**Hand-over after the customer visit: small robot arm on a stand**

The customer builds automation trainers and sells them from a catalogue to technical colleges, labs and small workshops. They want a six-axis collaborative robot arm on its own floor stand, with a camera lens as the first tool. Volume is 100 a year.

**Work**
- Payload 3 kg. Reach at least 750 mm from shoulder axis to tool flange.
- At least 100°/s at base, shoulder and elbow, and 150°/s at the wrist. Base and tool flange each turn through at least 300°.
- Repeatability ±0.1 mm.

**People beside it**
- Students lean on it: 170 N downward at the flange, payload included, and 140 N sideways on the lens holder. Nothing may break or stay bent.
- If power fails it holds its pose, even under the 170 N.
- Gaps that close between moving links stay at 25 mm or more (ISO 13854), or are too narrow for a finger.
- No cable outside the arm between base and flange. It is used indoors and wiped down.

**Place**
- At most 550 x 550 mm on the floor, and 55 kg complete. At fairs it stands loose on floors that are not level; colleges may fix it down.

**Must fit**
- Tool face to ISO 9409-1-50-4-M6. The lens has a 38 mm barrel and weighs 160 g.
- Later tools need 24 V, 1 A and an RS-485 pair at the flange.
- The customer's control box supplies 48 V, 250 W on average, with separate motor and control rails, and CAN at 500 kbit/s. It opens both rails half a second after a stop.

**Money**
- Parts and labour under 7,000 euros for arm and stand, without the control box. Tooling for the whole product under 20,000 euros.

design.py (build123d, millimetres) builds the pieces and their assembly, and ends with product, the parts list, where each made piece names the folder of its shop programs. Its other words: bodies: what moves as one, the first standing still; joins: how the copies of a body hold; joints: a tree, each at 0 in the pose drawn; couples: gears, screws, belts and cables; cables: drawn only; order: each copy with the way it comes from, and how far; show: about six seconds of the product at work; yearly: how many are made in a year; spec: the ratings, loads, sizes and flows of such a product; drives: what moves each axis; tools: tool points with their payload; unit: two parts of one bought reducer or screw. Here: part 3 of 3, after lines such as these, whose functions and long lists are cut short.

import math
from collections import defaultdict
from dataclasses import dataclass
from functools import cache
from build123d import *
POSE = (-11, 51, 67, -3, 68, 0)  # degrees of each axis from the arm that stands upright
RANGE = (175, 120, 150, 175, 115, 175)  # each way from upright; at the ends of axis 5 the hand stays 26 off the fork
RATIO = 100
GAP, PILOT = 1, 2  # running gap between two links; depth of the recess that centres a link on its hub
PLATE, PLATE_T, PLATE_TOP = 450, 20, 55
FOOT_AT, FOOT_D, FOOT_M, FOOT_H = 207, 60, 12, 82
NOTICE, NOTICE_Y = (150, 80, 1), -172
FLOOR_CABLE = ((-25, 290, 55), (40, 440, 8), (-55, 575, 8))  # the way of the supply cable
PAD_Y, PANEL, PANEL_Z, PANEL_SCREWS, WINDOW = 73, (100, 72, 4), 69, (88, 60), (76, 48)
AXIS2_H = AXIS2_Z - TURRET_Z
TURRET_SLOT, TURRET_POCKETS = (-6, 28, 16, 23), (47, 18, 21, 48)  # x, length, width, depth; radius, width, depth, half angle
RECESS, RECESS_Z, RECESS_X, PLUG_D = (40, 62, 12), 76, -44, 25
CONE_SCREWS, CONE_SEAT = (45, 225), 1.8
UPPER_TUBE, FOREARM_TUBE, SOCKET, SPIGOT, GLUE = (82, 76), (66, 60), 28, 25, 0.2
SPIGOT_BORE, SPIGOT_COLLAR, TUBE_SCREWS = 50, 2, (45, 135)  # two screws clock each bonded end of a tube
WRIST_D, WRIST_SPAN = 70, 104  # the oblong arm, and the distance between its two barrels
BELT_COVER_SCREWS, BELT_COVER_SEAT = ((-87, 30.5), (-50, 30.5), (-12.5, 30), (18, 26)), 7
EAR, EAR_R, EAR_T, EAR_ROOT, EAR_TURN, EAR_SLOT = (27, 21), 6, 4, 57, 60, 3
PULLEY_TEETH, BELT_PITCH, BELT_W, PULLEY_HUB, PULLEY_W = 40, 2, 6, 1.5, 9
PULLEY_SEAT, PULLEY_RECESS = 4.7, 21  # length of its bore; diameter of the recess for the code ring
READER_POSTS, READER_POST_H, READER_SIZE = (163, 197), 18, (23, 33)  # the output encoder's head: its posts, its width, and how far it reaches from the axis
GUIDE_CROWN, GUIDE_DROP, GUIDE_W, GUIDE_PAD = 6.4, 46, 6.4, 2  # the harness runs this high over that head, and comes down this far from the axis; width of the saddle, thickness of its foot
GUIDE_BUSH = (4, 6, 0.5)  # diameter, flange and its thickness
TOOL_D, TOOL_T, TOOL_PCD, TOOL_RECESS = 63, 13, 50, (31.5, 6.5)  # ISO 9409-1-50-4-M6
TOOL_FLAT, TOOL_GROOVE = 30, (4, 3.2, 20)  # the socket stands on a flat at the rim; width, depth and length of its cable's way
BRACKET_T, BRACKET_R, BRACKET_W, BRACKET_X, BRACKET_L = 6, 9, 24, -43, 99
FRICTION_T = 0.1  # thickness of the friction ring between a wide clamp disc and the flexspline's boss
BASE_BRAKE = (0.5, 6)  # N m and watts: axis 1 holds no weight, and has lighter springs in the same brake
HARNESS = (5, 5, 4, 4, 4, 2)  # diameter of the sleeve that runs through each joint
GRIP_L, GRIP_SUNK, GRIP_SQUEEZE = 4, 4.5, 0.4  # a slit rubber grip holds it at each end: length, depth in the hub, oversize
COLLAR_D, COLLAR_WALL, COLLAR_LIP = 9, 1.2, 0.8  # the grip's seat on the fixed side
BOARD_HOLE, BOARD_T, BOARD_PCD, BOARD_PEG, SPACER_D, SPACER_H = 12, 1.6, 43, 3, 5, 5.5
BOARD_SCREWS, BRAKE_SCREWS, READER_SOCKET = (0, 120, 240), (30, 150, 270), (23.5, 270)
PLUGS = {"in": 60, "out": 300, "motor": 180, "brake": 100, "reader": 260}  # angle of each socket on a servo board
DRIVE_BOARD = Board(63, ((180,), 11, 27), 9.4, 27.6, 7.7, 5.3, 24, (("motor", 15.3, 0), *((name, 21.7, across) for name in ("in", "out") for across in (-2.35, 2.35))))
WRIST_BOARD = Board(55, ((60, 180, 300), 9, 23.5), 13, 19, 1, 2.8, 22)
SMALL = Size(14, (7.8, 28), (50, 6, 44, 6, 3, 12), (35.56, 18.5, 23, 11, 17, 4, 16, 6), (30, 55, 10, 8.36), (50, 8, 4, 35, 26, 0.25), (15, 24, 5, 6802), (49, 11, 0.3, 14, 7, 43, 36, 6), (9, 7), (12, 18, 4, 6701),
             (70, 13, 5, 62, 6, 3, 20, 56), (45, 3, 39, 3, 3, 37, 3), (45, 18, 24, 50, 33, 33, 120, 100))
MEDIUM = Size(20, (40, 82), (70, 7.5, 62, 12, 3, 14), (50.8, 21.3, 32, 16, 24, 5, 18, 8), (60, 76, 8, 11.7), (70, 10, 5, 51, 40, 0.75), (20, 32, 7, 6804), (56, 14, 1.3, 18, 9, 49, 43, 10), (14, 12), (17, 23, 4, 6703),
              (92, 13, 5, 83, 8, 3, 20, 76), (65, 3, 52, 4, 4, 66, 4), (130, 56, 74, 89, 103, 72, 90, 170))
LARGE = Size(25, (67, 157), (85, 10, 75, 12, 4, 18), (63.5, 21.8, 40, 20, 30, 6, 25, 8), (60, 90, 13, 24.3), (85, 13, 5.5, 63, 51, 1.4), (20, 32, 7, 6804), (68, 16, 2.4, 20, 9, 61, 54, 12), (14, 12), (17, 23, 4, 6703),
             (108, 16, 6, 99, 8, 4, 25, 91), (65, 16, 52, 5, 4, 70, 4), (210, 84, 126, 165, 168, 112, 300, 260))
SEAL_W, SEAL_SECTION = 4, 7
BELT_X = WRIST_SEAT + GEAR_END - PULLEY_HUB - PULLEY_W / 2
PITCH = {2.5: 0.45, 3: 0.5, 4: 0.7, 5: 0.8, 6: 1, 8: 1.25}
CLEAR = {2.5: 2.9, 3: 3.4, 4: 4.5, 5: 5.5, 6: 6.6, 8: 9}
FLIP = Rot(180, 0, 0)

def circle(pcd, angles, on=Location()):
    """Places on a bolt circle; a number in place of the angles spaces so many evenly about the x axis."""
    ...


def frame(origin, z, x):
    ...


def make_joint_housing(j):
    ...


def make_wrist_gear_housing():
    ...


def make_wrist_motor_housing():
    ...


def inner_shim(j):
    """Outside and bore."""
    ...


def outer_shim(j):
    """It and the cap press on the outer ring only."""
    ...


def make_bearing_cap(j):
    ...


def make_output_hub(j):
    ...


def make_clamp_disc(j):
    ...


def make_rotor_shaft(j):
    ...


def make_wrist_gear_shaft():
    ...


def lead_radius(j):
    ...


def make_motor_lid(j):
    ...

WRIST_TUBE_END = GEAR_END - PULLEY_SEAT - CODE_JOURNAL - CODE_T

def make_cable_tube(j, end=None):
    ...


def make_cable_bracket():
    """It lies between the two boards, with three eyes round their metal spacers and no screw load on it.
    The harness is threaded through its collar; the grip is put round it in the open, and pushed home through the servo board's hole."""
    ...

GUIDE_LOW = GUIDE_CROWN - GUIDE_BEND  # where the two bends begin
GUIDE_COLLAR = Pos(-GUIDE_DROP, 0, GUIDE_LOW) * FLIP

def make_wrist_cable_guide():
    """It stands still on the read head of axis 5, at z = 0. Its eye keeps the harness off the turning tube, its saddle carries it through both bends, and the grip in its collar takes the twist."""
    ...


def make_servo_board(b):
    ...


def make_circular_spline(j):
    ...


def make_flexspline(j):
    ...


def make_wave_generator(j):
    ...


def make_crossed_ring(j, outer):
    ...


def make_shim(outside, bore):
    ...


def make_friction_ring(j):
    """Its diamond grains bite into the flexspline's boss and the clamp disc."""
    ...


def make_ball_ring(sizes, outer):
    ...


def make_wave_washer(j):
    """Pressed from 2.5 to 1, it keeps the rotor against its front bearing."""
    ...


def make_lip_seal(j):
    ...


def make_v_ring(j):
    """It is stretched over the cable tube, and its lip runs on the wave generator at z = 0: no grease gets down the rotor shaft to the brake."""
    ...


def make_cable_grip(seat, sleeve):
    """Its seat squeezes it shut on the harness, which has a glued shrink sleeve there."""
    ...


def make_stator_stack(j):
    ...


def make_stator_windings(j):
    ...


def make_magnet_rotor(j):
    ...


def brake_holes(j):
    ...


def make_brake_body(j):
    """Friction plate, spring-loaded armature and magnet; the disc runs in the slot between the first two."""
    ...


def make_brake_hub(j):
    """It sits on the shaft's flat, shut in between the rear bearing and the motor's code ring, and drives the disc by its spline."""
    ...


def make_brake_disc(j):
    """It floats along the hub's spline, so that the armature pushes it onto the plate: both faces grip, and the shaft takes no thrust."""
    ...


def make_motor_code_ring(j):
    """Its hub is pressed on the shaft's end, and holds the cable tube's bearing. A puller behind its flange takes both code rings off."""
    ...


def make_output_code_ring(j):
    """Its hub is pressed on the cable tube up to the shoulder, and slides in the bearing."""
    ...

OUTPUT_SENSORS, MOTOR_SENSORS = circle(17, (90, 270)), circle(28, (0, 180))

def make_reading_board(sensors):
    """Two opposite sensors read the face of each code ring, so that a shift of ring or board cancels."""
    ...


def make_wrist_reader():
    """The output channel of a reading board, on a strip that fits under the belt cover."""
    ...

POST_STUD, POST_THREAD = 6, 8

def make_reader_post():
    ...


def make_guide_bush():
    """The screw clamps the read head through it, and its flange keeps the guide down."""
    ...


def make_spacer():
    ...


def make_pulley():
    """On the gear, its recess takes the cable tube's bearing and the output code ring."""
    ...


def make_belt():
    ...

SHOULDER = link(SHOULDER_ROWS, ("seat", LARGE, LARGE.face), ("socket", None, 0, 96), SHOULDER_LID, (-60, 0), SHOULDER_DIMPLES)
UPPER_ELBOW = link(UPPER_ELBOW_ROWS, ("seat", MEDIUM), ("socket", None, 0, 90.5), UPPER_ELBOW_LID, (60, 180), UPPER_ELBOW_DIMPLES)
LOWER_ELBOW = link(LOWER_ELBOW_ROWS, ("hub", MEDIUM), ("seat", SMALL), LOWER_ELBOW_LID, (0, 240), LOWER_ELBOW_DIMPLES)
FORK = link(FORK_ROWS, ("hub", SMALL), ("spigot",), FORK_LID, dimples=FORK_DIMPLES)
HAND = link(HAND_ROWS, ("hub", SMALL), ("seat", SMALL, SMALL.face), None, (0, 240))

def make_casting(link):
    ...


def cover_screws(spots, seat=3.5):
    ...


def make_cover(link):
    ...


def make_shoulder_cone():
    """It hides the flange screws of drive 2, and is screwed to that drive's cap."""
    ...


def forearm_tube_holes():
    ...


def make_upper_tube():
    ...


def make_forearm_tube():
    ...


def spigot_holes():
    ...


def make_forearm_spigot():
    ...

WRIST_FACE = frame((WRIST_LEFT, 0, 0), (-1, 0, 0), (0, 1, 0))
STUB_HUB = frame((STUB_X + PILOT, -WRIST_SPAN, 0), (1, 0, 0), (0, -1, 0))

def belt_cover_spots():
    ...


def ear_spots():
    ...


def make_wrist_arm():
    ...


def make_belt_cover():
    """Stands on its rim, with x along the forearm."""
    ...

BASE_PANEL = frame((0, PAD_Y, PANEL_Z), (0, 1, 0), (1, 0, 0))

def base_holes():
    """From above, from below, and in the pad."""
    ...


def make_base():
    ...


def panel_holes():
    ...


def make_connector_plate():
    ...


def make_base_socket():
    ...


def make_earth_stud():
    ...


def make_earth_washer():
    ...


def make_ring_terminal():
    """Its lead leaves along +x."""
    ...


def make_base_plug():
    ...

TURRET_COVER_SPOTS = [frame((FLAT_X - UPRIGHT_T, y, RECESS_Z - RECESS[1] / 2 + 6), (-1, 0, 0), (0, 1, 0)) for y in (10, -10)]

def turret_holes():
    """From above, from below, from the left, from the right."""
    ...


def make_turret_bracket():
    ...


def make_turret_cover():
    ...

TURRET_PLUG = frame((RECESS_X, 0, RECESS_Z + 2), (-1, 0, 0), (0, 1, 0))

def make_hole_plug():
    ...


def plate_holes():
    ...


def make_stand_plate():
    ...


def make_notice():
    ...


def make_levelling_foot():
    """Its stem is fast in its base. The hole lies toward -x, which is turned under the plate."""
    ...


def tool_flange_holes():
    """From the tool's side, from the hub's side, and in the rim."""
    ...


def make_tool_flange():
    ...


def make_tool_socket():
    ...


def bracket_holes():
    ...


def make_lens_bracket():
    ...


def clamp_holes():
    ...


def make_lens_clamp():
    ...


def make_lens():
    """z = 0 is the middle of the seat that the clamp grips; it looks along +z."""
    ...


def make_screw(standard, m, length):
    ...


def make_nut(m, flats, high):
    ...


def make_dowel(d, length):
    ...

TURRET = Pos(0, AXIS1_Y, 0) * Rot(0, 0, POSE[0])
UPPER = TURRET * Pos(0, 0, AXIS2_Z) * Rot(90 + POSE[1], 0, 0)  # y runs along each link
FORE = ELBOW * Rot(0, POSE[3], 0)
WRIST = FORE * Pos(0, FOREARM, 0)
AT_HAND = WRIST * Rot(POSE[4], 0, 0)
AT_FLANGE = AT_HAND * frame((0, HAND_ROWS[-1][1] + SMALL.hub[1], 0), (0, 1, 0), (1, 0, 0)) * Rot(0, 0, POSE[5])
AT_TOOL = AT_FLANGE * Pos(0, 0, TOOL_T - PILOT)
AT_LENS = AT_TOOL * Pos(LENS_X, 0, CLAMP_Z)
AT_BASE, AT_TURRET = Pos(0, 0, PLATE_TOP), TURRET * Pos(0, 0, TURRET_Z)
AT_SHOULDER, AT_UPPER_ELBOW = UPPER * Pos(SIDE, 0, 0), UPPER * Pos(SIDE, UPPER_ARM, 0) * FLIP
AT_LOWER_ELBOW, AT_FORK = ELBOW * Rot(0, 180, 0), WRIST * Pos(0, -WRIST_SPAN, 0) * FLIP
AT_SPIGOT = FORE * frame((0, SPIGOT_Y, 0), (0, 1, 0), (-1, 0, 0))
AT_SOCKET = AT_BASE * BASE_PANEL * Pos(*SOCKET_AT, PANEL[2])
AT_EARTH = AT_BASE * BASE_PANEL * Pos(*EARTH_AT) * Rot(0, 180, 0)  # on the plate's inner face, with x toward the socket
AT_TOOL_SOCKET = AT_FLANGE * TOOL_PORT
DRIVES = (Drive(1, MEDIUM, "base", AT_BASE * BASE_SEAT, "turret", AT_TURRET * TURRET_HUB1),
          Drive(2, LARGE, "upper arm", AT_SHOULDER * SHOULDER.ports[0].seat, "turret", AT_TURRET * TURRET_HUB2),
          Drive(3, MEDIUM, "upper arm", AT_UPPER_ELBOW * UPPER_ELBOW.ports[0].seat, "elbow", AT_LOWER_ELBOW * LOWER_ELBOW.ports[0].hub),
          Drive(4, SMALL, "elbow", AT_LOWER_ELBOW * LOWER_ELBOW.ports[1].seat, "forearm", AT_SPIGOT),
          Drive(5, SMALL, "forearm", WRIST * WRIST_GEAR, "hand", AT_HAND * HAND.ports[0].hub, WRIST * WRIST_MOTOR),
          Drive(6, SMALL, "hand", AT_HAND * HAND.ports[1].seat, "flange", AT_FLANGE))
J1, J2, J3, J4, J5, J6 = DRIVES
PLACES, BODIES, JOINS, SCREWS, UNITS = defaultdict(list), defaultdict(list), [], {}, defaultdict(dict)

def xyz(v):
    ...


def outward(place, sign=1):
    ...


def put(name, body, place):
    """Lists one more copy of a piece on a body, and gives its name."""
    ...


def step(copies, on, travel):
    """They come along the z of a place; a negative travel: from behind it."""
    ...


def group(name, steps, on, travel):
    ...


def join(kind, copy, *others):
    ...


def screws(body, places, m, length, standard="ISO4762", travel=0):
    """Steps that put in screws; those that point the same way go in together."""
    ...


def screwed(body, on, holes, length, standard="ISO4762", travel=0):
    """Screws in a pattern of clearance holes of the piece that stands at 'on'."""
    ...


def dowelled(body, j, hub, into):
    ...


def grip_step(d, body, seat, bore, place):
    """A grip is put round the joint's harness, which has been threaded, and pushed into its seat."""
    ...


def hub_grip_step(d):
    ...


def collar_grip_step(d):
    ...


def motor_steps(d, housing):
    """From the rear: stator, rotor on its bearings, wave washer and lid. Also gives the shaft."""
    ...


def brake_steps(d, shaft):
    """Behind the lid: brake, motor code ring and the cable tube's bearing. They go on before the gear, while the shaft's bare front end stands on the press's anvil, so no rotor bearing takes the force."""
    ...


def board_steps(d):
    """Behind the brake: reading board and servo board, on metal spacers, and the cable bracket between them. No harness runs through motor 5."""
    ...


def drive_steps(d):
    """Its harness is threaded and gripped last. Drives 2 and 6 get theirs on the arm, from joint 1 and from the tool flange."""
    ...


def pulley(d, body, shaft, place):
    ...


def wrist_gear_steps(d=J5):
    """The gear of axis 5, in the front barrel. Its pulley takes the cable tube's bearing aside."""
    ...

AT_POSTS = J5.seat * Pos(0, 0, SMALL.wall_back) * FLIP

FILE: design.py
AT_GUIDE = AT_POSTS * Pos(0, 0, READER_POST_H + BOARD_T)


def guide_steps(d=J5):
    """The read head goes on its posts. The guide is threaded onto the harness and takes its grip in the open; two screws hold both."""
    spots = lambda on: circle(d.size.spline[2], READER_POSTS, on)
    guide = put("Wrist cable guide", d.fixed, AT_GUIDE)
    gripped = [{"put": [guide]}, grip_step(d, d.fixed, guide, COLLAR_D, AT_GUIDE * GUIDE_COLLAR * Pos(0, 0, COLLAR_LIP))]
    return [step([put("Reader post", d.fixed, p) for p in spots(AT_POSTS)], AT_POSTS, 25), step(put("Wrist reader", d.fixed, AT_GUIDE * Pos(0, 0, -BOARD_T)), AT_POSTS, 15),
            *group("guide", gripped, AT_GUIDE, 20), step([put("Guide bush", d.fixed, p) for p in spots(AT_GUIDE)], AT_GUIDE, 15),
            *screws(d.fixed, spots(AT_GUIDE * Pos(0, 0, GUIDE_PAD + GUIDE_BUSH[2])), 2.5, 10)]


def wrist_motor_steps(d=J5):
    """Its motor is plugged in the open, in front of the rear barrel; as it goes in, the slack is drawn back into the fork. Then the belt.
    The harness to the hand is threaded through guide, read head and gear, and then gripped in the hub."""
    j, case = d.size, put("Wrist motor housing", d.fixed, d.motor)
    shaft, motor = motor_steps(d, case)
    motor = [{"put": [case]}, *motor, *brake_steps(d, shaft), *board_steps(d), step(pulley(d, d.rotor, shaft, d.motor * Pos(0, 0, j.front)), d.motor, 20)]
    belt = put("Wrist belt", d.fixed, WRIST * frame((BELT_X, -WRIST_SPAN / 2, 0), (1, 0, 0), (0, 1, 0)))
    # The belt is walked over the pulleys' flanges with the motor slid forward, then drawn tight in the slots
    return [*group("motor 5", motor, d.motor, 70), {"put": [belt], "in_place": "wound"},
            *screws(d.fixed, [WRIST * spot * Pos(0, 0, EAR_T) for spot in ear_spots()], 4, 12, travel=40), *guide_steps(), hub_grip_step(d)]


def cover_steps(name, body, at, link):
    return [step(put(name, body, at), at * link.lid, 70), *screws(body, [at * p for p in cover_screws(link.spots)], 3, 10, travel=45)]


def stand_steps():
    at, floor = Pos(0, 0, PLATE_TOP - PLATE_T), Location()
    plate, notice = put("Stand plate", "base", at), put("Notice", "base", Pos(0, NOTICE_Y, PLATE_TOP))
    feet = [Pos(p.position.X, p.position.Y, 0) for p in plate_holes()[0].places]
    stood = [{"put": [put("Levelling foot", "base", p * Rot(0, 0, math.degrees(math.atan2(p.position.Y, p.position.X)))) for p in feet]}, step([put("Foot nut", "base", p * at * FLIP) for p in feet], floor, 70), step(plate, floor, 70),
             step([put("Foot nut", "base", p * AT_BASE) for p in feet], floor, 40)]
    dowels = [put("Dowel 6x16", "base", at * p * Pos(0, 0, -10)) for p in plate_holes()[2].places]
    join("press", plate, *dowels)
    join("glue", notice, plate)
    return [*stood, step(dowels, floor, 20), step(notice, floor, 10)]


def panel_steps(panel):
    """The connector plate takes its socket and the earth lead aside."""
    plate, stud = put("Connector plate", "base", panel), put("Earth stud", "base", AT_EARTH * Pos(0, 0, -PANEL[2]))
    join("press", stud, plate)
    stack = [step(put(name, "base", AT_EARTH * Pos(0, 0, z)), AT_EARTH, 10) for name, z in (("Earth washer", 0), ("Ring terminal", 0.8), ("Earth nut", 1.6))]
    return [{"put": [plate]}, step(stud, panel, 12), step(put("Base socket", "base", AT_SOCKET), panel, 25), *stack]


def base_steps():
    """The base takes drive 1 and the connector plate aside, and is plugged through its open underside before it is set on the plate."""
    panel = AT_BASE * BASE_PANEL
    steps = [{"put": [put("Base", "base", AT_BASE)]}, *drive_steps(J1), *group("panel", panel_steps(panel), panel, 25), *screwed("base", panel, panel_holes()[0], 10)]
    return [*group("base", steps, AT_BASE, 20), *screwed("base", AT_BASE, base_holes()[0][0], 25), step(put("Base plug", "base", AT_SOCKET), panel, 20),
            step(put("Turret bracket", "turret", AT_TURRET), AT_TURRET, 15), *screwed("turret", AT_TURRET, turret_holes()[0][0], 25, travel=40)]


def upper_arm_steps(body="upper arm"):
    """The two castings are bonded and screwed to their tube aside, and take drives 2 and 3.
    On the turret, the harness from joint 1 is fed through joint 2, and gripped through the bracket's hole and the shoulder's opening."""
    mouth, socket = AT_SHOULDER * SHOULDER.ports[0].at, AT_SHOULDER * SHOULDER.ports[1].at
    shoulder, elbow = put("Shoulder", body, AT_SHOULDER), put("Upper elbow", body, AT_UPPER_ELBOW)
    tube, cone = put("Upper tube", body, socket * Pos(0, 0, -SOCKET)), put("Shoulder cone", body, mouth)
    join("glue", tube, shoulder, elbow)
    steps = [{"put": [shoulder]}, step(tube, socket, 40), *screwed(body, AT_SHOULDER, SHOULDER.ports[1].holes[0], 10), step(elbow, socket, 40),
             *screwed(body, AT_UPPER_ELBOW, UPPER_ELBOW.ports[1].holes[0], 8), *drive_steps(J2), step(cone, mouth, 30),
             *screws(body, circle(LARGE.flange[3], CONE_SCREWS, mouth * Pos(0, 0, CONE_SEAT)), 3, 6, "ISO7380", 20), *drive_steps(J3)]
    return [*group(body, steps, mouth, -20), *screwed("turret", AT_TURRET, turret_holes()[2][0], 20), hub_grip_step(J2), collar_grip_step(J2)]


def forearm_steps(body="forearm"):
    spigot, fork = put("Forearm spigot", body, AT_SPIGOT), put("Fork", body, AT_FORK)
    tube_at, arm = AT_SPIGOT * Pos(0, 0, SPIGOT_COLLAR - PILOT), put("Wrist arm", body, WRIST)
    tube, stub = put("Forearm tube", body, tube_at), WRIST * STUB_HUB
    join("glue", tube, fork)
    return [step(put("Lower elbow", "elbow", AT_LOWER_ELBOW), J3.hub, 15), *screwed("elbow", AT_LOWER_ELBOW, LOWER_ELBOW.ports[0].holes[0], 14), *drive_steps(J4),
            step(spigot, AT_SPIGOT, 15), *screwed(body, AT_SPIGOT, spigot_holes()[0], 12, travel=55), step(tube, AT_SPIGOT, 50), step(fork, AT_SPIGOT, 35),
            *screwed(body, tube_at, forearm_tube_holes(), 8), *group("wrist", [{"put": [arm]}, dowelled(body, SMALL, stub, arm), *wrist_gear_steps()], stub, -15),
            *screwed(body, AT_FORK, FORK.ports[0].holes[0], 14), *wrist_motor_steps()]


def flange_steps(body):
    """The socket is screwed into the flange aside, while its lead can turn with it. The lead is threaded through joint 6 and gripped in the hub before the flange covers that."""
    socketed = [{"put": [put("Tool flange", body, AT_FLANGE)]}, step(put("Tool socket", body, AT_TOOL_SOCKET), AT_TOOL_SOCKET, 20)]
    built, fitted = group("flange", socketed, AT_FLANGE, 15)
    return [built, hub_grip_step(J6), fitted, *screwed(body, AT_FLANGE, tool_flange_holes()[0][0], 12), collar_grip_step(J6)]


def hand_steps(body="flange"):
    clamp, lens = put("Lens clamp", body, AT_LENS), put("Lens", body, AT_LENS)
    bracket, dowel = put("Lens bracket", body, AT_TOOL), put("Dowel 6x12", body, AT_TOOL * Pos(TOOL_PCD / 2, 0, BRACKET_T - 12))
    join("clamp", clamp, lens)
    join("press", dowel, bracket)
    held = [{"put": [clamp]}, step(lens, AT_LENS, -60), *screwed(body, AT_LENS, clamp_holes()[1], 16)]
    return [step(put("Hand", "hand", AT_HAND), J5.hub, 15), *screwed("hand", AT_HAND, HAND.ports[0].holes[0], 12), *drive_steps(J6), *flange_steps(body),
            *group("bracket", [{"put": [bracket]}, step(dowel, AT_TOOL, -12)], AT_TOOL, 15), *screwed(body, AT_TOOL, bracket_holes()[0], 12, "ISO7380"),
            *group("lens", held, AT_TOOL * Rot(0, 90, 0), 40), *screwed(body, AT_TOOL, bracket_holes()[1], 12)]


def closing_steps():
    """The covers go on when all cables are plugged in."""
    face, left = WRIST * WRIST_FACE, AT_TURRET * TURRET_PLUG
    cover, plug = put("Turret cover", "turret", AT_TURRET), put("Hole plug", "turret", left)
    join("snap", plug, cover)
    return [step(cover, left, 80), *screws("turret", [AT_TURRET * p for p in cover_screws(TURRET_COVER_SPOTS)], 3, 10, travel=50), step(plug, left, 15),
            *cover_steps("Shoulder cover", "upper arm", AT_SHOULDER, SHOULDER), *cover_steps("Upper elbow cover", "upper arm", AT_UPPER_ELBOW, UPPER_ELBOW),
            *cover_steps("Lower elbow cover", "elbow", AT_LOWER_ELBOW, LOWER_ELBOW), *cover_steps("Fork cover", "forearm", AT_FORK, FORK), *cover_steps("Hand cover", "hand", AT_HAND, HAND),
            step(put("Belt cover", "forearm", face), face, 60), *screws("forearm", [WRIST * p for p in cover_screws(belt_cover_spots(), BELT_COVER_SEAT)], 2.5, 12, travel=45)]


ORDER = [*stand_steps(), *base_steps(), *upper_arm_steps(), *forearm_steps(), *hand_steps(), *closing_steps()]


# ================================================================ cables
def spot(body, on, x, y, z):
    return body, (on * Pos(x, y, z)).position


def on_board(d, r, angle, z):
    return spot(d.fixed, d.board * Rot(0, 0, angle), r, 0, z)


def plug(d, name, r=None, above=0):
    """Where the cores leave a bus plug; or a point on their line at another radius, or above it."""
    b = d.size.servo
    return on_board(d, b.bus if r is None else r, PLUGS[name], b.high + above)


def plugged(d, name):
    """From a bus socket's mouth through its plug."""
    return [plug(d, name, d.size.servo.bus + d.size.servo.proud), plug(d, name)]


def cable(d, corners, finish="black rubber"):
    """A cable through corners (body, point), each rounded to three diameters. Next to a plug its thin cores lie loose, and bend closer."""
    legs = [b[1] - a[1] for a, b in zip(corners, corners[1:])]
    ways = [leg.normalized() for leg in (legs[0], *legs, legs[-1])]
    backs = [3 * d * math.tan(math.radians(a.get_angle(b) / 2)) for a, b in zip(ways, ways[1:])]
    shares = [1, *(min(1, 0.95 * leg.length / max(a + b, 0.01)) for leg, a, b in zip(legs, backs, backs[1:])), 1]
    through = []
    for k, (body, p) in enumerate(corners):
        back = backs[k] * min(shares[k:k + 2])
        through += [[body, xyz(p - ways[k] * back), xyz(ways[k])], [body, xyz(p + ways[k + 1] * back), xyz(ways[k + 1])]][:1 + (back > 0.05)]
    return {"d": d, "finish": finish, "through": through}


def tube_run(d):
    """From the grip in the bracket along the axis to the grip in the hub; the harness twists on this length."""
    return [on_board(d, 0, 0, d.size.servo.high + 3), on_board(d, 0, 0, COLLAR_LIP + GRIP_L - SPACER_H), spot(d.turned, d.hub, 0, 0, -GRIP_SUNK)]


def hop(d, name):
    return [*plugged(d, name), *tube_run(d)]


def tool_link(d):
    """The tool's four cores leave one sleeve and enter the next over the board, through an in-line plug."""
    b = d.size.servo
    return cable(HARNESS[5], [plug(d, "in"), *(on_board(d, b.bus - 2, angle, b.high + 4) for angle in (25, -25)), plug(d, "out")], "violet plastic")


def turn_back(d, name, r):
    """From a plug up, and out over its socket to a radius."""
    b = d.size.servo
    bow = 4.5 if b is WRIST_BOARD else 6.5
    return [*plugged(d, name), plug(d, name, b.bus - bow), plug(d, name, b.bus - bow, 2 * bow), plug(d, name, r, 2 * bow)]


def drive_leads(d):
    """Motor, brake and reading board to the servo board: through its notches on the wrist, else round its rim."""
    j, b, r = d.size, d.size.servo, lead_radius(d.size) + 0.5
    rim, (coil_at, reader_at) = (b.d / 2 - 2, (PLUGS["in"], PLUGS["out"] + 2)) if b is WRIST_BOARD else (b.d / 2 + 1.2, (PLUGS["brake"], PLUGS["reader"]))
    coils, lid, brake = (j.board - z for z in (j.stack - j.motor[1] - j.motor[2], j.end, j.brake_back))
    motor = [(r, 180, coils), (r, 180, lid), (max(r, rim), 180, brake), (max(r, rim), 180, b.high), (b.motor, 180, b.high), (b.motor - b.proud, 180, b.high)]
    upright = lambda name: [(b.small, PLUGS[name], 11), (b.small, PLUGS[name], 7.5)]
    coil = [(j.brake[0] / 2 - 1, coil_at, brake), (rim, coil_at, brake + 3), (rim, coil_at, 6), *upright("brake")]
    reader = [(READER_SOCKET[0], READER_SOCKET[1] + 9, 1 - SPACER_H), (rim, reader_at, 1 - SPACER_H), (rim, reader_at, 6), *upright("reader")]
    return [cable(size, [on_board(d, *p) for p in way], finish) for size, way, finish in ((3, motor, "orange plastic"), (1.5, coil, "red plastic"), (1.5, reader, "grey plastic"))]

def arm_cables():
    inside, down, turn = SMALL.flange[7] / 2 + 2.5, WRIST_BOARD.d / 2 - 1, TURRET_SLOT[0] - 16
    slack = ((0, 70, 0), (18, 36, 0), (40, 16, 12), (42, -14, 8), (24, -16, -8), (14, 0, 0))  # a loop in the fork, which lets motor 5 come out of its barrel
    groove = ((0, 0, TOOL_GROOVE[1] / 2), (3 - TOOL_GROOVE[2], 0, TOOL_GROOVE[1] / 2))
    saddle = ((-GUIDE_DROP, -32), (-GUIDE_DROP, GUIDE_LOW - 2 * GRIP_L), (-GUIDE_DROP, GUIDE_CROWN), (0, GUIDE_CROWN), (0, GUIDE_LOW - GRIP_L))
    beside = ((-READER_SIZE[1], -BOARD_T - 1), (-GUIDE_DROP, -BOARD_T - 1), (-GUIDE_DROP, -32))  # the lead of the read head
    return [
        cable(16, [spot("base", AT_SOCKET, 0, 0, 72), spot("base", AT_SOCKET, 0, 0, 90), *(("base", Vector(p)) for p in FLOOR_CABLE)]),
        cable(2.5, [*(spot("base", AT_EARTH, x, 0, z) for x, z in ((18.3, 2.8), (31, 2.8), (31, 28), (47, 28))), spot("base", AT_SOCKET, 5, 0, -16)], "#9bc53d plastic"),
        cable(5, [spot("base", AT_SOCKET, 0, 0, -16), spot("base", AT_SOCKET, 0, 0, -45), *turn_back(J1, "in", 60)[::-1]]),
        cable(J1.harness, [*hop(J1, "out"), spot("turret", AT_TURRET, 0, 0, 7), spot("turret", AT_TURRET, turn, 0, 32), spot("turret", AT_TURRET, turn, 0, AXIS2_H), *hop(J2, "in")[::-1]]),
        cable(5, [*turn_back(J2, "out", 45), spot("upper arm", AT_SHOULDER, 0, 110, 0), *(spot("upper arm", AT_UPPER_ELBOW, x, y, 0) for x, y in ((0, 110), (35, 70))), *turn_back(J3, "in", 32)[::-1]]),
        cable(J3.harness, [*hop(J3, "out"), spot("elbow", AT_LOWER_ELBOW, -45, 0, 0), spot("elbow", AT_LOWER_ELBOW, 0, 0, 0), plug(J4, "in", 4, 15), plug(J4, "in", 4, 1), *plugged(J4, "in")[::-1]]),
        cable(J4.harness, [*hop(J4, "out"), *(spot("forearm", AT_FORK, *p) for p in slack), plug(J5, "in", 0, 1), *plugged(J5, "in")[::-1]]),
        cable(J5.harness, [*turn_back(J5, "out", down - 2), on_board(J5, down, PLUGS["out"], 3), on_board(J5, down, PLUGS["out"], -6), *(spot("forearm", AT_GUIDE, x, 0, z) for x, z in saddle),
                           spot("hand", J5.hub, 0, 0, -GRIP_SUNK), spot("hand", AT_HAND, -inside, 0, 0), *turn_back(J6, "in", inside)[::-1]]),
        *(tool_link(d) for d in DRIVES[:5]),
        cable(J6.harness, [plug(J6, "in"), *tube_run(J6), *(spot("flange", AT_FLANGE, *p) for p in groove), spot("flange", AT_TOOL_SOCKET, 0, 0, -8)], "violet plastic"),
        cable(1.5, [*(spot("forearm", AT_GUIDE, x, 8, z) for x, z in beside), on_board(J5, down, PLUGS["out"] - 8, -4), on_board(J5, down, PLUGS["out"] - 8, 9),
                    *(on_board(J5, WRIST_BOARD.small, PLUGS["reader"] + 5, z) for z in (11, 7.5))], "grey plastic")]


def placed(name, piece):
    return [place * piece for place in PLACES[name]]


if __name__ == "__main__":
    assembly = Compound(children=[
        *placed("Stand plate", make_stand_plate()),  # Stand plate
        *placed("Notice", make_notice()),  # Notice
        *placed("Levelling foot", make_levelling_foot()),  # Levelling foot
        *placed("Foot nut", make_nut(FOOT_M, 18, 10.8)),  # Foot nut
        *placed("Base", make_base()),  # Base
        *placed("Joint housing 20", make_joint_housing(MEDIUM)),  # Joint housing 20
        *placed("Rotor shaft 20", make_rotor_shaft(MEDIUM)),  # Rotor shaft 20
        *placed("Magnet rotor 70", make_magnet_rotor(MEDIUM)),  # Magnet rotor 70
        *placed("Stator stack 70", make_stator_stack(MEDIUM)),  # Stator stack 70
        *placed("Stator windings 70", make_stator_windings(MEDIUM)),  # Stator windings 70
        *placed("Bearing 6804 inner ring", make_ball_ring(MEDIUM.ball, outer=False)),  # Bearing 6804 inner ring
        *placed("Bearing 6804 outer ring", make_ball_ring(MEDIUM.ball, outer=True)),  # Bearing 6804 outer ring
        *placed("Wave washer 32", make_wave_washer(MEDIUM)),  # Wave washer 32
        *placed("Motor lid 20", make_motor_lid(MEDIUM)),  # Motor lid 20
        *placed("Wave generator 20", make_wave_generator(MEDIUM)),  # Wave generator 20
        *placed("Bearing cap 20", make_bearing_cap(MEDIUM)),  # Bearing cap 20
        *placed("Lip seal 65", make_lip_seal(MEDIUM)),  # Lip seal 65
        *placed("Circular spline 20", make_circular_spline(MEDIUM)),  # Circular spline 20
        *placed("Output hub 20", make_output_hub(MEDIUM)),  # Output hub 20
        *placed("Output bearing 20 inner ring", make_crossed_ring(MEDIUM, outer=False)),  # Output bearing 20 inner ring
        *placed("Output bearing 20 outer ring", make_crossed_ring(MEDIUM, outer=True)),  # Output bearing 20 outer ring
        *placed("Inner shim 60", make_shim(*inner_shim(MEDIUM))),  # Inner shim 60
        *placed("Outer shim 76", make_shim(*outer_shim(MEDIUM))),  # Outer shim 76
        *placed("Flexspline 20", make_flexspline(MEDIUM)),  # Flexspline 20
        *placed("Cable tube 20", make_cable_tube(MEDIUM)),  # Cable tube 20
        *placed("Cable grip 14x5", make_cable_grip(MEDIUM.tube[0], J1.harness)),  # Cable grip 14x5
        *placed("Cable grip 14x4", make_cable_grip(MEDIUM.tube[0], J3.harness)),  # Cable grip 14x4
        *placed("Cable grip 9x5", make_cable_grip(COLLAR_D, J1.harness)),  # Cable grip 9x5
        *placed("Cable grip 9x4", make_cable_grip(COLLAR_D, J4.harness)),  # Cable grip 9x4
        *placed("Cable grip 9x2", make_cable_grip(COLLAR_D, J6.harness)),  # Cable grip 9x2
        *placed("V-ring 14", make_v_ring(MEDIUM)),  # V-ring 14
        *placed("Clamp disc 20", make_clamp_disc(MEDIUM)),  # Clamp disc 20
        *placed("Friction ring 20", make_friction_ring(MEDIUM)),  # Friction ring 20
        *placed("Brake body 56", make_brake_body(MEDIUM)),  # Brake body 56
        *placed("Brake disc 56", make_brake_disc(MEDIUM)),  # Brake disc 56
        *placed("Brake hub 56", make_brake_hub(MEDIUM)),  # Brake hub 56
        *placed("Brake body 56 light", make_brake_body(MEDIUM)),  # Brake body 56 light
        *placed("Brake disc 56 light", make_brake_disc(MEDIUM)),  # Brake disc 56 light
        *placed("Brake hub 56 light", make_brake_hub(MEDIUM)),  # Brake hub 56 light
        *placed("Motor code ring 19", make_motor_code_ring(MEDIUM)),  # Motor code ring 19
        *placed("Output code ring 14", make_output_code_ring(MEDIUM)),  # Output code ring 14
        *placed("Bearing 6703 inner ring", make_ball_ring(MEDIUM.steady, outer=False)),  # Bearing 6703 inner ring
        *placed("Bearing 6703 outer ring", make_ball_ring(MEDIUM.steady, outer=True)),  # Bearing 6703 outer ring
        *placed("Board spacer", make_spacer()),  # Board spacer
        *placed("Reading board", make_reading_board(OUTPUT_SENSORS + MOTOR_SENSORS)),  # Reading board
        *placed("Motor reading board", make_reading_board(MOTOR_SENSORS)),  # Motor reading board
        *placed("Cable bracket", make_cable_bracket()),  # Cable bracket
        *placed("Drive board", make_servo_board(DRIVE_BOARD)),  # Drive board
        *placed("Elbow board", make_servo_board(DRIVE_BOARD)),  # Elbow board
        *placed("Connector plate", make_connector_plate()),  # Connector plate
        *placed("Earth stud", make_earth_stud()),  # Earth stud
        *placed("Earth washer", make_earth_washer()),  # Earth washer
        *placed("Ring terminal", make_ring_terminal()),  # Ring terminal
        *placed("Earth nut", make_nut(4, 7, 3.2)),  # Earth nut
        *placed("Base socket", make_base_socket()),  # Base socket
        *placed("Base plug", make_base_plug()),  # Base plug
        *placed("Turret bracket", make_turret_bracket()),  # Turret bracket
        *placed("Shoulder", make_casting(SHOULDER)),  # Shoulder
        *placed("Upper elbow", make_casting(UPPER_ELBOW)),  # Upper elbow
        *placed("Upper tube", make_upper_tube()),  # Upper tube
        *placed("Shoulder cone", make_shoulder_cone()),  # Shoulder cone
        *placed("Joint housing 25", make_joint_housing(LARGE)),  # Joint housing 25
        *placed("Rotor shaft 25", make_rotor_shaft(LARGE)),  # Rotor shaft 25
        *placed("Magnet rotor 85", make_magnet_rotor(LARGE)),  # Magnet rotor 85
        *placed("Stator stack 85", make_stator_stack(LARGE)),  # Stator stack 85
        *placed("Stator windings 85", make_stator_windings(LARGE)),  # Stator windings 85
        *placed("Motor lid 25", make_motor_lid(LARGE)),  # Motor lid 25
        *placed("Wave generator 25", make_wave_generator(LARGE)),  # Wave generator 25
        *placed("Bearing cap 25", make_bearing_cap(LARGE)),  # Bearing cap 25
        *placed("Circular spline 25", make_circular_spline(LARGE)),  # Circular spline 25
        *placed("Output hub 25", make_output_hub(LARGE)),  # Output hub 25
        *placed("Output bearing 25 inner ring", make_crossed_ring(LARGE, outer=False)),  # Output bearing 25 inner ring
        *placed("Output bearing 25 outer ring", make_crossed_ring(LARGE, outer=True)),  # Output bearing 25 outer ring
        *placed("Outer shim 90", make_shim(*outer_shim(LARGE))),  # Outer shim 90
        *placed("Flexspline 25", make_flexspline(LARGE)),  # Flexspline 25
        *placed("Cable tube 25", make_cable_tube(LARGE)),  # Cable tube 25
        *placed("Clamp disc 25", make_clamp_disc(LARGE)),  # Clamp disc 25
        *placed("Friction ring 25", make_friction_ring(LARGE)),  # Friction ring 25
        *placed("Brake body 68", make_brake_body(LARGE)),  # Brake body 68
        *placed("Brake disc 68", make_brake_disc(LARGE)),  # Brake disc 68
        *placed("Brake hub 68", make_brake_hub(LARGE)),  # Brake hub 68
        *placed("Forearm spigot", make_forearm_spigot()),  # Forearm spigot
        *placed("Fork", make_casting(FORK)),  # Fork
        *placed("Wrist arm", make_wrist_arm()),  # Wrist arm
        *placed("Forearm tube", make_forearm_tube()),  # Forearm tube
        *placed("Lower elbow", make_casting(LOWER_ELBOW)),  # Lower elbow
        *placed("Joint housing 14", make_joint_housing(SMALL)),  # Joint housing 14
        *placed("Rotor shaft 14", make_rotor_shaft(SMALL)),  # Rotor shaft 14
        *placed("Magnet rotor 50", make_magnet_rotor(SMALL)),  # Magnet rotor 50
        *placed("Stator stack 50", make_stator_stack(SMALL)),  # Stator stack 50
        *placed("Stator windings 50", make_stator_windings(SMALL)),  # Stator windings 50
        *placed("Bearing 6802 inner ring", make_ball_ring(SMALL.ball, outer=False)),  # Bearing 6802 inner ring
        *placed("Bearing 6802 outer ring", make_ball_ring(SMALL.ball, outer=True)),  # Bearing 6802 outer ring
        *placed("Wave washer 24", make_wave_washer(SMALL)),  # Wave washer 24
        *placed("Motor lid 14", make_motor_lid(SMALL)),  # Motor lid 14
        *placed("Wave generator 14", make_wave_generator(SMALL)),  # Wave generator 14
        *placed("Bearing cap 14", make_bearing_cap(SMALL)),  # Bearing cap 14
        *placed("Lip seal 45", make_lip_seal(SMALL)),  # Lip seal 45
        *placed("Circular spline 14", make_circular_spline(SMALL)),  # Circular spline 14
        *placed("Output hub 14", make_output_hub(SMALL)),  # Output hub 14
        *placed("Output bearing 14 inner ring", make_crossed_ring(SMALL, outer=False)),  # Output bearing 14 inner ring
        *placed("Output bearing 14 outer ring", make_crossed_ring(SMALL, outer=True)),  # Output bearing 14 outer ring
        *placed("Inner shim 30", make_shim(*inner_shim(SMALL))),  # Inner shim 30
        *placed("Outer shim 55", make_shim(*outer_shim(SMALL))),  # Outer shim 55
        *placed("Flexspline 14", make_flexspline(SMALL)),  # Flexspline 14
        *placed("Cable tube 14", make_cable_tube(SMALL)),  # Cable tube 14
        *placed("V-ring 9", make_v_ring(SMALL)),  # V-ring 9
        *placed("Clamp disc 14", make_clamp_disc(SMALL)),  # Clamp disc 14
        *placed("Brake body 49", make_brake_body(SMALL)),  # Brake body 49
        *placed("Brake disc 49", make_brake_disc(SMALL)),  # Brake disc 49
        *placed("Brake hub 49", make_brake_hub(SMALL)),  # Brake hub 49
        *placed("Motor code ring 14", make_motor_code_ring(SMALL)),  # Motor code ring 14
        *placed("Output code ring 9", make_output_code_ring(SMALL)),  # Output code ring 9
        *placed("Bearing 6701 inner ring", make_ball_ring(SMALL.steady, outer=False)),  # Bearing 6701 inner ring
        *placed("Bearing 6701 outer ring", make_ball_ring(SMALL.steady, outer=True)),  # Bearing 6701 outer ring
        *placed("Wrist board", make_servo_board(WRIST_BOARD)),  # Wrist board
        *placed("Wrist gear housing", make_wrist_gear_housing()),  # Wrist gear housing
        *placed("Wrist gear shaft", make_wrist_gear_shaft()),  # Wrist gear shaft
        *placed("Wrist cable tube", make_cable_tube(SMALL, WRIST_TUBE_END)),  # Wrist cable tube
        *placed("Pulley", make_pulley()),  # Pulley
        *placed("Wrist motor housing", make_wrist_motor_housing()),  # Wrist motor housing
        *placed("Wrist belt", make_belt()),  # Wrist belt
        *placed("Reader post", make_reader_post()),  # Reader post
        *placed("Wrist reader", make_wrist_reader()),  # Wrist reader
        *placed("Wrist cable guide", make_wrist_cable_guide()),  # Wrist cable guide
        *placed("Guide bush", make_guide_bush()),  # Guide bush
        *placed("Lens clamp", make_lens_clamp()),  # Lens clamp
        *placed("Lens", make_lens()),  # Lens
        *placed("Lens bracket", make_lens_bracket()),  # Lens bracket
        *placed("Hand", make_casting(HAND)),  # Hand
        *placed("Tool flange", make_tool_flange()),  # Tool flange
        *placed("Tool socket", make_tool_socket()),  # Tool socket
        *placed("Turret cover", make_turret_cover()),  # Turret cover
        *placed("Hole plug", make_hole_plug()),  # Hole plug
        *placed("Shoulder cover", make_cover(SHOULDER)),  # Shoulder cover
        *placed("Upper elbow cover", make_cover(UPPER_ELBOW)),  # Upper elbow cover
        *placed("Lower elbow cover", make_cover(LOWER_ELBOW)),  # Lower elbow cover
        *placed("Fork cover", make_cover(FORK)),  # Fork cover
        *placed("Hand cover", make_cover(HAND)),  # Hand cover
        *placed("Belt cover", make_belt_cover()),  # Belt cover
        *placed("Dowel 6x16", make_dowel(6, 16)),  # Dowel 6x16
        *placed("Dowel 4x8", make_dowel(4, 8)),  # Dowel 4x8
        *placed("Dowel 3x8", make_dowel(3, 8)),  # Dowel 3x8
        *placed("Dowel 6x12", make_dowel(6, 12)),  # Dowel 6x12
        *placed("Button screw M3x6", make_screw("ISO7380", 3, 6)),  # Button screw M3x6
        *placed("Button screw M6x12", make_screw("ISO7380", 6, 12)),  # Button screw M6x12
        *placed("Countersunk screw M2.5x8", make_screw("ISO10642", 2.5, 8)),  # Countersunk screw M2.5x8
        *placed("Countersunk screw M3x10", make_screw("ISO10642", 3, 10)),  # Countersunk screw M3x10
        *placed("Countersunk screw M3x8", make_screw("ISO10642", 3, 8)),  # Countersunk screw M3x8
        *placed("Screw M2.5x10", make_screw("ISO4762", 2.5, 10)),  # Screw M2.5x10
        *placed("Screw M2.5x12", make_screw("ISO4762", 2.5, 12)),  # Screw M2.5x12
        *placed("Screw M2.5x14", make_screw("ISO4762", 2.5, 14)),  # Screw M2.5x14
        *placed("Screw M2.5x18", make_screw("ISO4762", 2.5, 18)),  # Screw M2.5x18
        *placed("Screw M2.5x20", make_screw("ISO4762", 2.5, 20)),  # Screw M2.5x20
        *placed("Screw M3x10", make_screw("ISO4762", 3, 10)),  # Screw M3x10
        *placed("Screw M3x12", make_screw("ISO4762", 3, 12)),  # Screw M3x12
        *placed("Screw M3x14", make_screw("ISO4762", 3, 14)),  # Screw M3x14
        *placed("Screw M3x16", make_screw("ISO4762", 3, 16)),  # Screw M3x16
        *placed("Screw M3x20", make_screw("ISO4762", 3, 20)),  # Screw M3x20
        *placed("Screw M3x8", make_screw("ISO4762", 3, 8)),  # Screw M3x8
        *placed("Screw M4x10", make_screw("ISO4762", 4, 10)),  # Screw M4x10
        *placed("Screw M4x12", make_screw("ISO4762", 4, 12)),  # Screw M4x12
        *placed("Screw M4x14", make_screw("ISO4762", 4, 14)),  # Screw M4x14
        *placed("Screw M4x16", make_screw("ISO4762", 4, 16)),  # Screw M4x16
        *placed("Screw M4x18", make_screw("ISO4762", 4, 18)),  # Screw M4x18
        *placed("Screw M4x25", make_screw("ISO4762", 4, 25)),  # Screw M4x25
        *placed("Screw M5x18", make_screw("ISO4762", 5, 18)),  # Screw M5x18
        *placed("Screw M5x20", make_screw("ISO4762", 5, 20)),  # Screw M5x20
        *placed("Screw M6x25", make_screw("ISO4762", 6, 25)),  # Screw M6x25
        *placed("Screw M8x25", make_screw("ISO4762", 8, 25)),  # Screw M8x25
    ])


def made(material, finish, *names):
    return {name: {"folder": name.lower().replace(" ", "_"), "material": material, "finish": finish} for name in names}


def bought(name, material, finish, grams, **more):
    return {"bought": name, "material": material, "finish": finish, "grams": grams, **more}


def thread(male, d, pitch, start, end):
    return {"male": male, "d": d, "pitch": pitch, "from": xyz(start), "to": xyz(end)}


def brake_pieces(j, name, torque, watts):
    brake, posts = f"thin hollow spring-applied brake {torque} N m, 48 V {watts} W, with floating disc and splined hub, bore {j.seat_d}", brake_holes(j)[1]
    return {f"Brake body {name}": bought(brake, "mild steel S235", "zinc steel", 0.9 * j.grams[7],
                                         threads=[thread(False, 2.5, PITCH[2.5], p.position, p.position - Vector(0, 0, posts.thread)) for p in posts.places]),
            f"Brake disc {name}": bought(brake, "friction lining on a steel core", "blackened steel", 0.05 * j.grams[7]),
            f"Brake hub {name}": bought(brake, "steel C45", "bright steel", 0.05 * j.grams[7])}


def drive_pieces(j):
    gear = f"strain wave reducer size {j.name}, {RATIO} to 1, {j.torque[0]} N m, cup set with hollow wave generator, boss for {j.cup[7]} x M{j.cup[5]}"
    motor = f"frameless torque motor {j.motor[0]} x {j.motor[1]}, bore {j.motor[4]}, {j.motor[5]} N m, 48 V, with thermistor"
    crossed = "crossed roller bearing {} x {} x {}, {} kN".format(*j.crossed) + ", full complement" * (j is MEDIUM)
    shim = "precision shim ring {1:g} x {0:g}, from a set of 0.1 to 0.4 in steps of 0.02"
    return {
        **made("aluminium 6061-T6", "aluminium", *(f"{name} {j.name}" for name in ("Joint housing", "Bearing cap", "Motor lid"))),
        **made("aluminium 7075-T6", "aluminium", f"Output hub {j.name}", f"Clamp disc {j.name}"),
        **made("alloy steel 42CrMo4", "bright steel", f"Rotor shaft {j.name}"), **made("stainless steel 304", "stainless steel", f"Cable tube {j.name}"),
        f"Circular spline {j.name}": bought(gear, "cast iron", "grey steel", j.grams[0]),
        f"Flexspline {j.name}": bought(gear, "alloy steel", "bright steel", j.grams[1]),
        f"Wave generator {j.name}": bought(gear, "bearing steel", "bright steel", j.grams[2]),
        f"Stator stack {j.motor[0]}": bought(motor, "laminated silicon steel", "steel", j.grams[3]),
        f"Stator windings {j.motor[0]}": bought(motor, "copper, potted", "copper", j.grams[4]),
        f"Magnet rotor {j.motor[0]}": bought(motor, "steel ring with neodymium magnets", "nickel", j.grams[5]),
        **{f"Output bearing {j.name} {side} ring": bought(crossed, "bearing steel", "bright steel", j.grams[6] / 2) for side in ("inner", "outer")},
        **{f"Bearing {j.ball[3]} {side} ring": {"bought": f"BEARING {j.ball[3]}"} for side in ("inner", "outer")},
        **{f"Bearing {j.steady[3]} {side} ring": bought("thin-section ball bearing {3}-ZZ, {0} x {1} x {2}".format(*j.steady), "bearing steel", "bright steel", share * j.steady[1]) for side, share in (("inner", 0.05), ("outer", 0.13))},
        f"Inner shim {j.crossed[0]}": bought(shim.format(*inner_shim(j)), "stainless spring steel 301", "stainless steel", round(j.crossed[0] / 80, 1)),
        f"Outer shim {j.crossed[1]}": bought(shim.format(*outer_shim(j)), "stainless spring steel 301", "stainless steel", round(j.crossed[1] / 55, 1)),
        f"Wave washer {j.ball[1]}": bought(f"bearing preload wave washer {j.ball[1]}, free height 2.5", "spring steel", "blackened steel", 1),
        f"Lip seal {j.hub[0]}": bought(f"thin-section shaft seal {j.hub[0]} x {j.hub[0] + SEAL_SECTION} x {SEAL_W}, NBR", "rubber NBR", "black rubber", 4),
        f"V-ring {j.tube[0]}": bought(f"V-ring seal type A for shaft {j.tube[0]}, NBR", "rubber NBR", "black rubber", 0.5),
        **brake_pieces(j, j.brake[0], j.brake[2], j.brake[7]),
        f"Motor code ring {j.seat_d}": bought(f"magnetic code ring 32, 17 bit, on a hub with bore {j.seat_d}", "ferrite on steel", "dark grey plastic", 16),
        f"Output code ring {j.tube[0]}": bought(f"magnetic code ring 20, 19 bit, on a hub with bore {j.code_seat:g} P6", "ferrite on steel", "dark grey plastic", 5),
        f"Dowel {j.hub[4]}x8": {"bought": f"ISO2338 {j.hub[4]}x8"}}


def hinge(name, on, moves, at, axis, **more):
    return {"name": name, "type": "hinge", "on": on, "moves": moves, "at": xyz(at.position), "axis": axis, **more}


SILVER = "#c2c1c1 paint"
CHAIN = ("base", "turret", "upper arm", "elbow", "forearm", "hand", "flange")
AXES = [outward(TURRET), xyz(UPPER.x_axis.direction), xyz(UPPER.x_axis.direction), xyz(FORE.y_axis.direction), xyz(WRIST.x_axis.direction), outward(AT_FLANGE)]
ROTOR_AXES = [outward(J2.seat) if d is J2 else axis for d, axis in zip(DRIVES, AXES)]  # drive 2 rides on the link that it turns

product = {
    "name": "Six-axis collaborative arm",
    "yearly": 100,
    "pieces": {
        **made("aluminium A356", SILVER, "Base", "Shoulder", "Upper elbow", "Lower elbow", "Fork", "Hand"),
        **made("PA12", SILVER, "Turret cover", "Shoulder cone", "Shoulder cover", "Upper elbow cover", "Lower elbow cover", "Fork cover", "Belt cover", "Hand cover"),
        **made("aluminium 6061-T6", SILVER, "Turret bracket", "Wrist arm"),
        **made("aluminium 6061-T6", "#111113 paint", "Upper tube", "Forearm tube", "Lens clamp"),
        **made("aluminium 6061-T6", "aluminium", "Forearm spigot", "Wrist gear housing", "Wrist motor housing"),
        **made("aluminium 7075-T6", "aluminium", "Tool flange"),
        **made("aluminium 5052-H32", "aluminium", "Connector plate", "Lens bracket"),
        **made("alloy steel 42CrMo4", "bright steel", "Wrist gear shaft"), **made("stainless steel 304", "stainless steel", "Wrist cable tube"),
        **made("mild steel S235", "#1b1b1e paint", "Stand plate"), **made("acrylic", "#1f4fa8 plastic", "Notice"),
        **made("PA12", "white plastic", "Cable bracket", "Wrist cable guide"), **made("FR4", "green", "Drive board", "Elbow board", "Wrist board"),
        **drive_pieces(SMALL), **drive_pieces(MEDIUM), **drive_pieces(LARGE), **brake_pieces(MEDIUM, J1.brake, *BASE_BRAKE),
        **{f"Cable grip {bore}x{d.harness}": bought(f"slit cable grommet plug for a bore of {bore} and a cable of {d.harness}, NBR", "rubber NBR", "black rubber", round(bore ** 2 / 280, 1))
           for d in DRIVES for bore in (d.size.tube[0], COLLAR_D)},
        "Reading board": bought("dual absolute magnetic encoder read head, two sensors a ring, 3.3 V, SPI", "FR4", "blue plastic", 7),
        "Motor reading board": bought("absolute magnetic encoder read head for the face of ring 32, two sensors, 3.3 V, SPI", "FR4", "blue plastic", 7),
        "Wrist reader": bought("absolute magnetic encoder read head for the face of ring 20, two sensors, 3.3 V, SPI", "FR4", "blue plastic", 3),
        "Reader post": bought(f"hexagon standoff M2.5 x {READER_POST_H}, male and female", "brass", "nickel", 2.4,
                              threads=[thread(True, 2.5, PITCH[2.5], (0, 0, 0), (0, 0, -POST_STUD)), thread(False, 2.5, PITCH[2.5], (0, 0, READER_POST_H), (0, 0, READER_POST_H - POST_THREAD))]),
        "Guide bush": bought(f"flanged compression limiter 2.7 x {GUIDE_BUSH[0]} x {GUIDE_PAD}", "brass", "nickel", 0.2),
        **{f"Friction ring {j.name}": bought(f"diamond-coated friction ring {j.cup[2]} x {j.cup[3]} x {FRICTION_T}, {j.cup[7]} holes {CLEAR[j.cup[5]]}", "spring steel", "nickel", round(j.cup[2] / 80, 1))
           for j in (MEDIUM, LARGE)},
        "Board spacer": bought(f"aluminium spacer {SPACER_D} x 2.7 x {SPACER_H}", "aluminium", "aluminium", 0.2),
        "Pulley": bought(f"timing pulley GT2, {PULLEY_TEETH} teeth, {BELT_W} wide, bore {SMALL.seat_d}, recesses {SMALL.steady[1]} and {PULLEY_RECESS}", "aluminium", "aluminium", 11),
        "Wrist belt": bought(f"timing belt GT2, {BELT_W} wide, endless, {2 * WRIST_SPAN + PULLEY_TEETH * BELT_PITCH} long", "rubber CR", "black rubber", 3),
        "Base socket": bought("M23 hybrid panel socket, 2 x 30 A 48 V, earth, 7 A control and tool pairs, CAN and RS-485 pairs", "brass", "nickel", 45, threads=[thread(True, 20, 1, (0, 0, 0), (0, 0, -7)), thread(True, 23, 1, (0, 0, 20), (0, 0, 8))]),
        "Base plug": bought("M23 hybrid cable plug, 2 x 30 A 48 V, earth, 7 A control and tool pairs, CAN and RS-485 pairs", "brass", "black plastic", 110, threads=[thread(False, 23, 1, (0, 0, 10), (0, 0, 20))]),
        "Tool socket": bought("M8 panel socket, 4 poles, 60 V 3 A, with leads", "brass", "nickel", 6, threads=[thread(True, 8, 0.5, (0, 0, 0), (0, 0, -6))]),
        "Hole plug": bought(f"hole plug {PLUG_D} mm, flat head {PLUG_D + 5}, panel 0.8 to 3.2", "PA6", "black plastic", 2),
        "Levelling foot": bought(f"levelling foot M{FOOT_M}, base {FOOT_D} with a fixing hole, rigid stem, 500 kg", "steel", "chrome", 230, threads=[thread(True, FOOT_M, 1.75, (0, 0, 22), (0, 0, FOOT_H))]),
        "Foot nut": {"bought": f"ISO4032 M{FOOT_M}"},
        "Earth stud": {"bought": "STUD M4x10"}, "Earth washer": {"bought": "ISO7089 M4"}, "Earth nut": {"bought": "ISO4032 M4"},
        "Ring terminal": bought("insulated ring lug M4 for 1.5 mm2", "copper, tinned", "tin", 0.8),
        "Dowel 6x16": {"bought": "ISO2338 6x16"}, "Dowel 6x12": {"bought": "ISO2338 6x12"},
        "Lens": bought("C-mount zoom lens 12 to 36 mm", "aluminium and glass", "black paint", 160),
        # Screws in the drives and at their flanges are class 12.9. All are set with medium threadlocker, which also seals the circular splines' threads
        **{name: {"bought": size, **({"finish": "blackened steel"} if " M8" in size or "Countersunk" in name else {})} for name, size in SCREWS.items()}},
    "bodies": dict(BODIES),
    "joins": JOINS,  # the rotor bearings are sealed (2RS), and each cap is set on liquid gasket
    "joints": [*(hinge(f"axis {d.axis}", CHAIN[k], CHAIN[k + 1], d.hub, AXES[k], range=[-RANGE[k] - POSE[k], RANGE[k] - POSE[k]]) for k, d in enumerate(DRIVES)),
               *(hinge(d.rotor, d.fixed, d.rotor, d.rear(d.size.stack), axis) for d, axis in zip(DRIVES, ROTOR_AXES)),
               hinge("wrist gear", J5.fixed, "wrist gear", J5.seat * Pos(0, 0, SMALL.front), AXES[4])],
    "couples": [*({"follows": "wrist gear" if d is J5 else d.rotor, "drive": f"axis {d.axis}", "ratio": -RATIO, "between": [UNITS[d.axis]["generator"], UNITS[d.axis]["flexspline"]], "unit": True} for d in DRIVES),
                {"follows": J5.rotor, "drive": "wrist gear", "between": [UNITS[5][J5.rotor], UNITS[5]["wrist gear"]], "belt": "Wrist belt-1"}],
    # The torques are the gears' ratings; at 70% the motors give 98, 52 and 17 N m all day. Stretched out with its payload, the arm asks 66 N m of axis 2,
    # 29 of axis 3 and 4 of the wrist. The controller takes 0.5 s to or from full speed: 89 N m at axis 2, and 84 of the 99 that would tip the loose stand.
    # At the exhibition the stand is loose: the arm is then run at 250 mm/s, and bears 49 N beside its payload. For full speed and for the loads below, the site screws each foot to its floor
    # with an M8 through the hole in its base. That loads neither the plate nor the stems; a rear foot is pulled up with 250 N at most, and each is pushed sideways with 150.
    # A push beyond a drive's peak stops the arm, and its brakes take the load.
    # The hand clears the fork by 35 or so up to 100 degrees of axis 5, and by 26 at its ends, so that axis has its full torque and speed throughout.
    "drives": [{"joint": f"axis {d.axis}", "by": UNITS[d.axis]["motor"], "rated": d.size.torque[0], "peak": d.size.torque[1], "speed": 180 if d.size is SMALL else 120, "brake": True} for d in DRIVES],
    "tools": [{"on": "Tool flange-1", "at": xyz(AT_TOOL.position), "payload_kg": 3}],
    # Two 48 V rails come from the control box, each fused there. Motor rail: 8 A, 13 A for half a second; its precharge and braking resistor lie on the arm's side of its contactor.
    # Control rail (AUX): 1.2 A, for brakes, gate drivers and processors. No turning motor can feed it.
    # The two-channel stop button ramps the arm down, and after 0.5 s its safety relay opens both rails: the gates lose their supply and all six brakes fall.
    # To free a person, a hold-to-run key in the control box feeds AUX alone, and the pendant lifts one brake at a time; with no power at all, the brakes can be pushed through.
    # Earth: from the base socket to the stud in the connector plate, green-yellow lead.
    # The bus (both rails, return, CAN pair at 500 kbit/s) runs from "out" of each board to "in" of the next, and ends at the sixth, which closes the CAN pair.
    # A wrist joint draws 1 A from it, and 2.6 A at its peak. The elbow board fuses its "out" at 7 A, ahead of the thinner harness: three wrist joints take 3 A, 4.6 A with one at its peak, and 7.8 A for half a second with all.
    # Behind that fuse each pole has two cores of 0.34 mm2 and two contacts of 4.5 A.
    # Tool line, violet: 24 V, 1 A, and an RS-485 pair, from the base socket to the tool socket. The control box isolates and fuses it, and keeps it on through a stop, so that a gripper holds.
    # 12 V, 0.6 A (gate drivers) and 3.3 V, 0.6 A (processor, CAN, read heads): two converters on each board, from AUX.
    # Motors, at rated and peak torque: axis 2, 6.3 and 15 A; axes 1 and 3, 5.5 and 11 A; wrist, 1.5 and 5.4 A. Three-phase bridge of each board, orange cable, two contacts a phase.
    # Each brake (48 V, 6 to 12 W): between AUX and a transistor on its board, red cable.
    # Both encoders of a joint: reading board, SPI, grey cable, one chip select for each ring. Axis 5 has a head at the motor and one at the gear, on a forked lead from the same plug.
    "cables": [*arm_cables(), *(lead for d in DRIVES for lead in drive_leads(d))],
    "order": ORDER,
    "show": [{"move": {"axis 1": 55, "axis 2": -22, "axis 3": 12, "axis 5": 4, "axis 6": -90}, "seconds": 1.5},
             {"move": {"axis 1": 70, "axis 2": -2, "axis 3": -8, "axis 4": 45, "axis 5": -10, "axis 6": -160}, "seconds": 1.2},
             {"move": {"axis 1": -10, "axis 2": -40, "axis 3": -5, "axis 4": 0, "axis 5": -45, "axis 6": -60}, "seconds": 1.5},
             {"move": {"axis 1": -45, "axis 2": -8, "axis 3": 5, "axis 4": -40, "axis 5": 5, "axis 6": 60}, "seconds": 1.3},
             {"move": {f"axis {d.axis}": 0 for d in DRIVES}, "seconds": 1.2}],
    "spec": {"grams": 48000, "volts": 48, "watts": 250, "mates": [["Tool flange-1", f"PCD {TOOL_PCD}"]],
             "loads": [{"on": "Tool flange-1", "newtons": 170, "way": [0, 0, -1]}, {"on": "Lens clamp-1", "newtons": 140, "way": [1, 0, 0]}]},  # payload and a hand's push; a hand on the lens
}
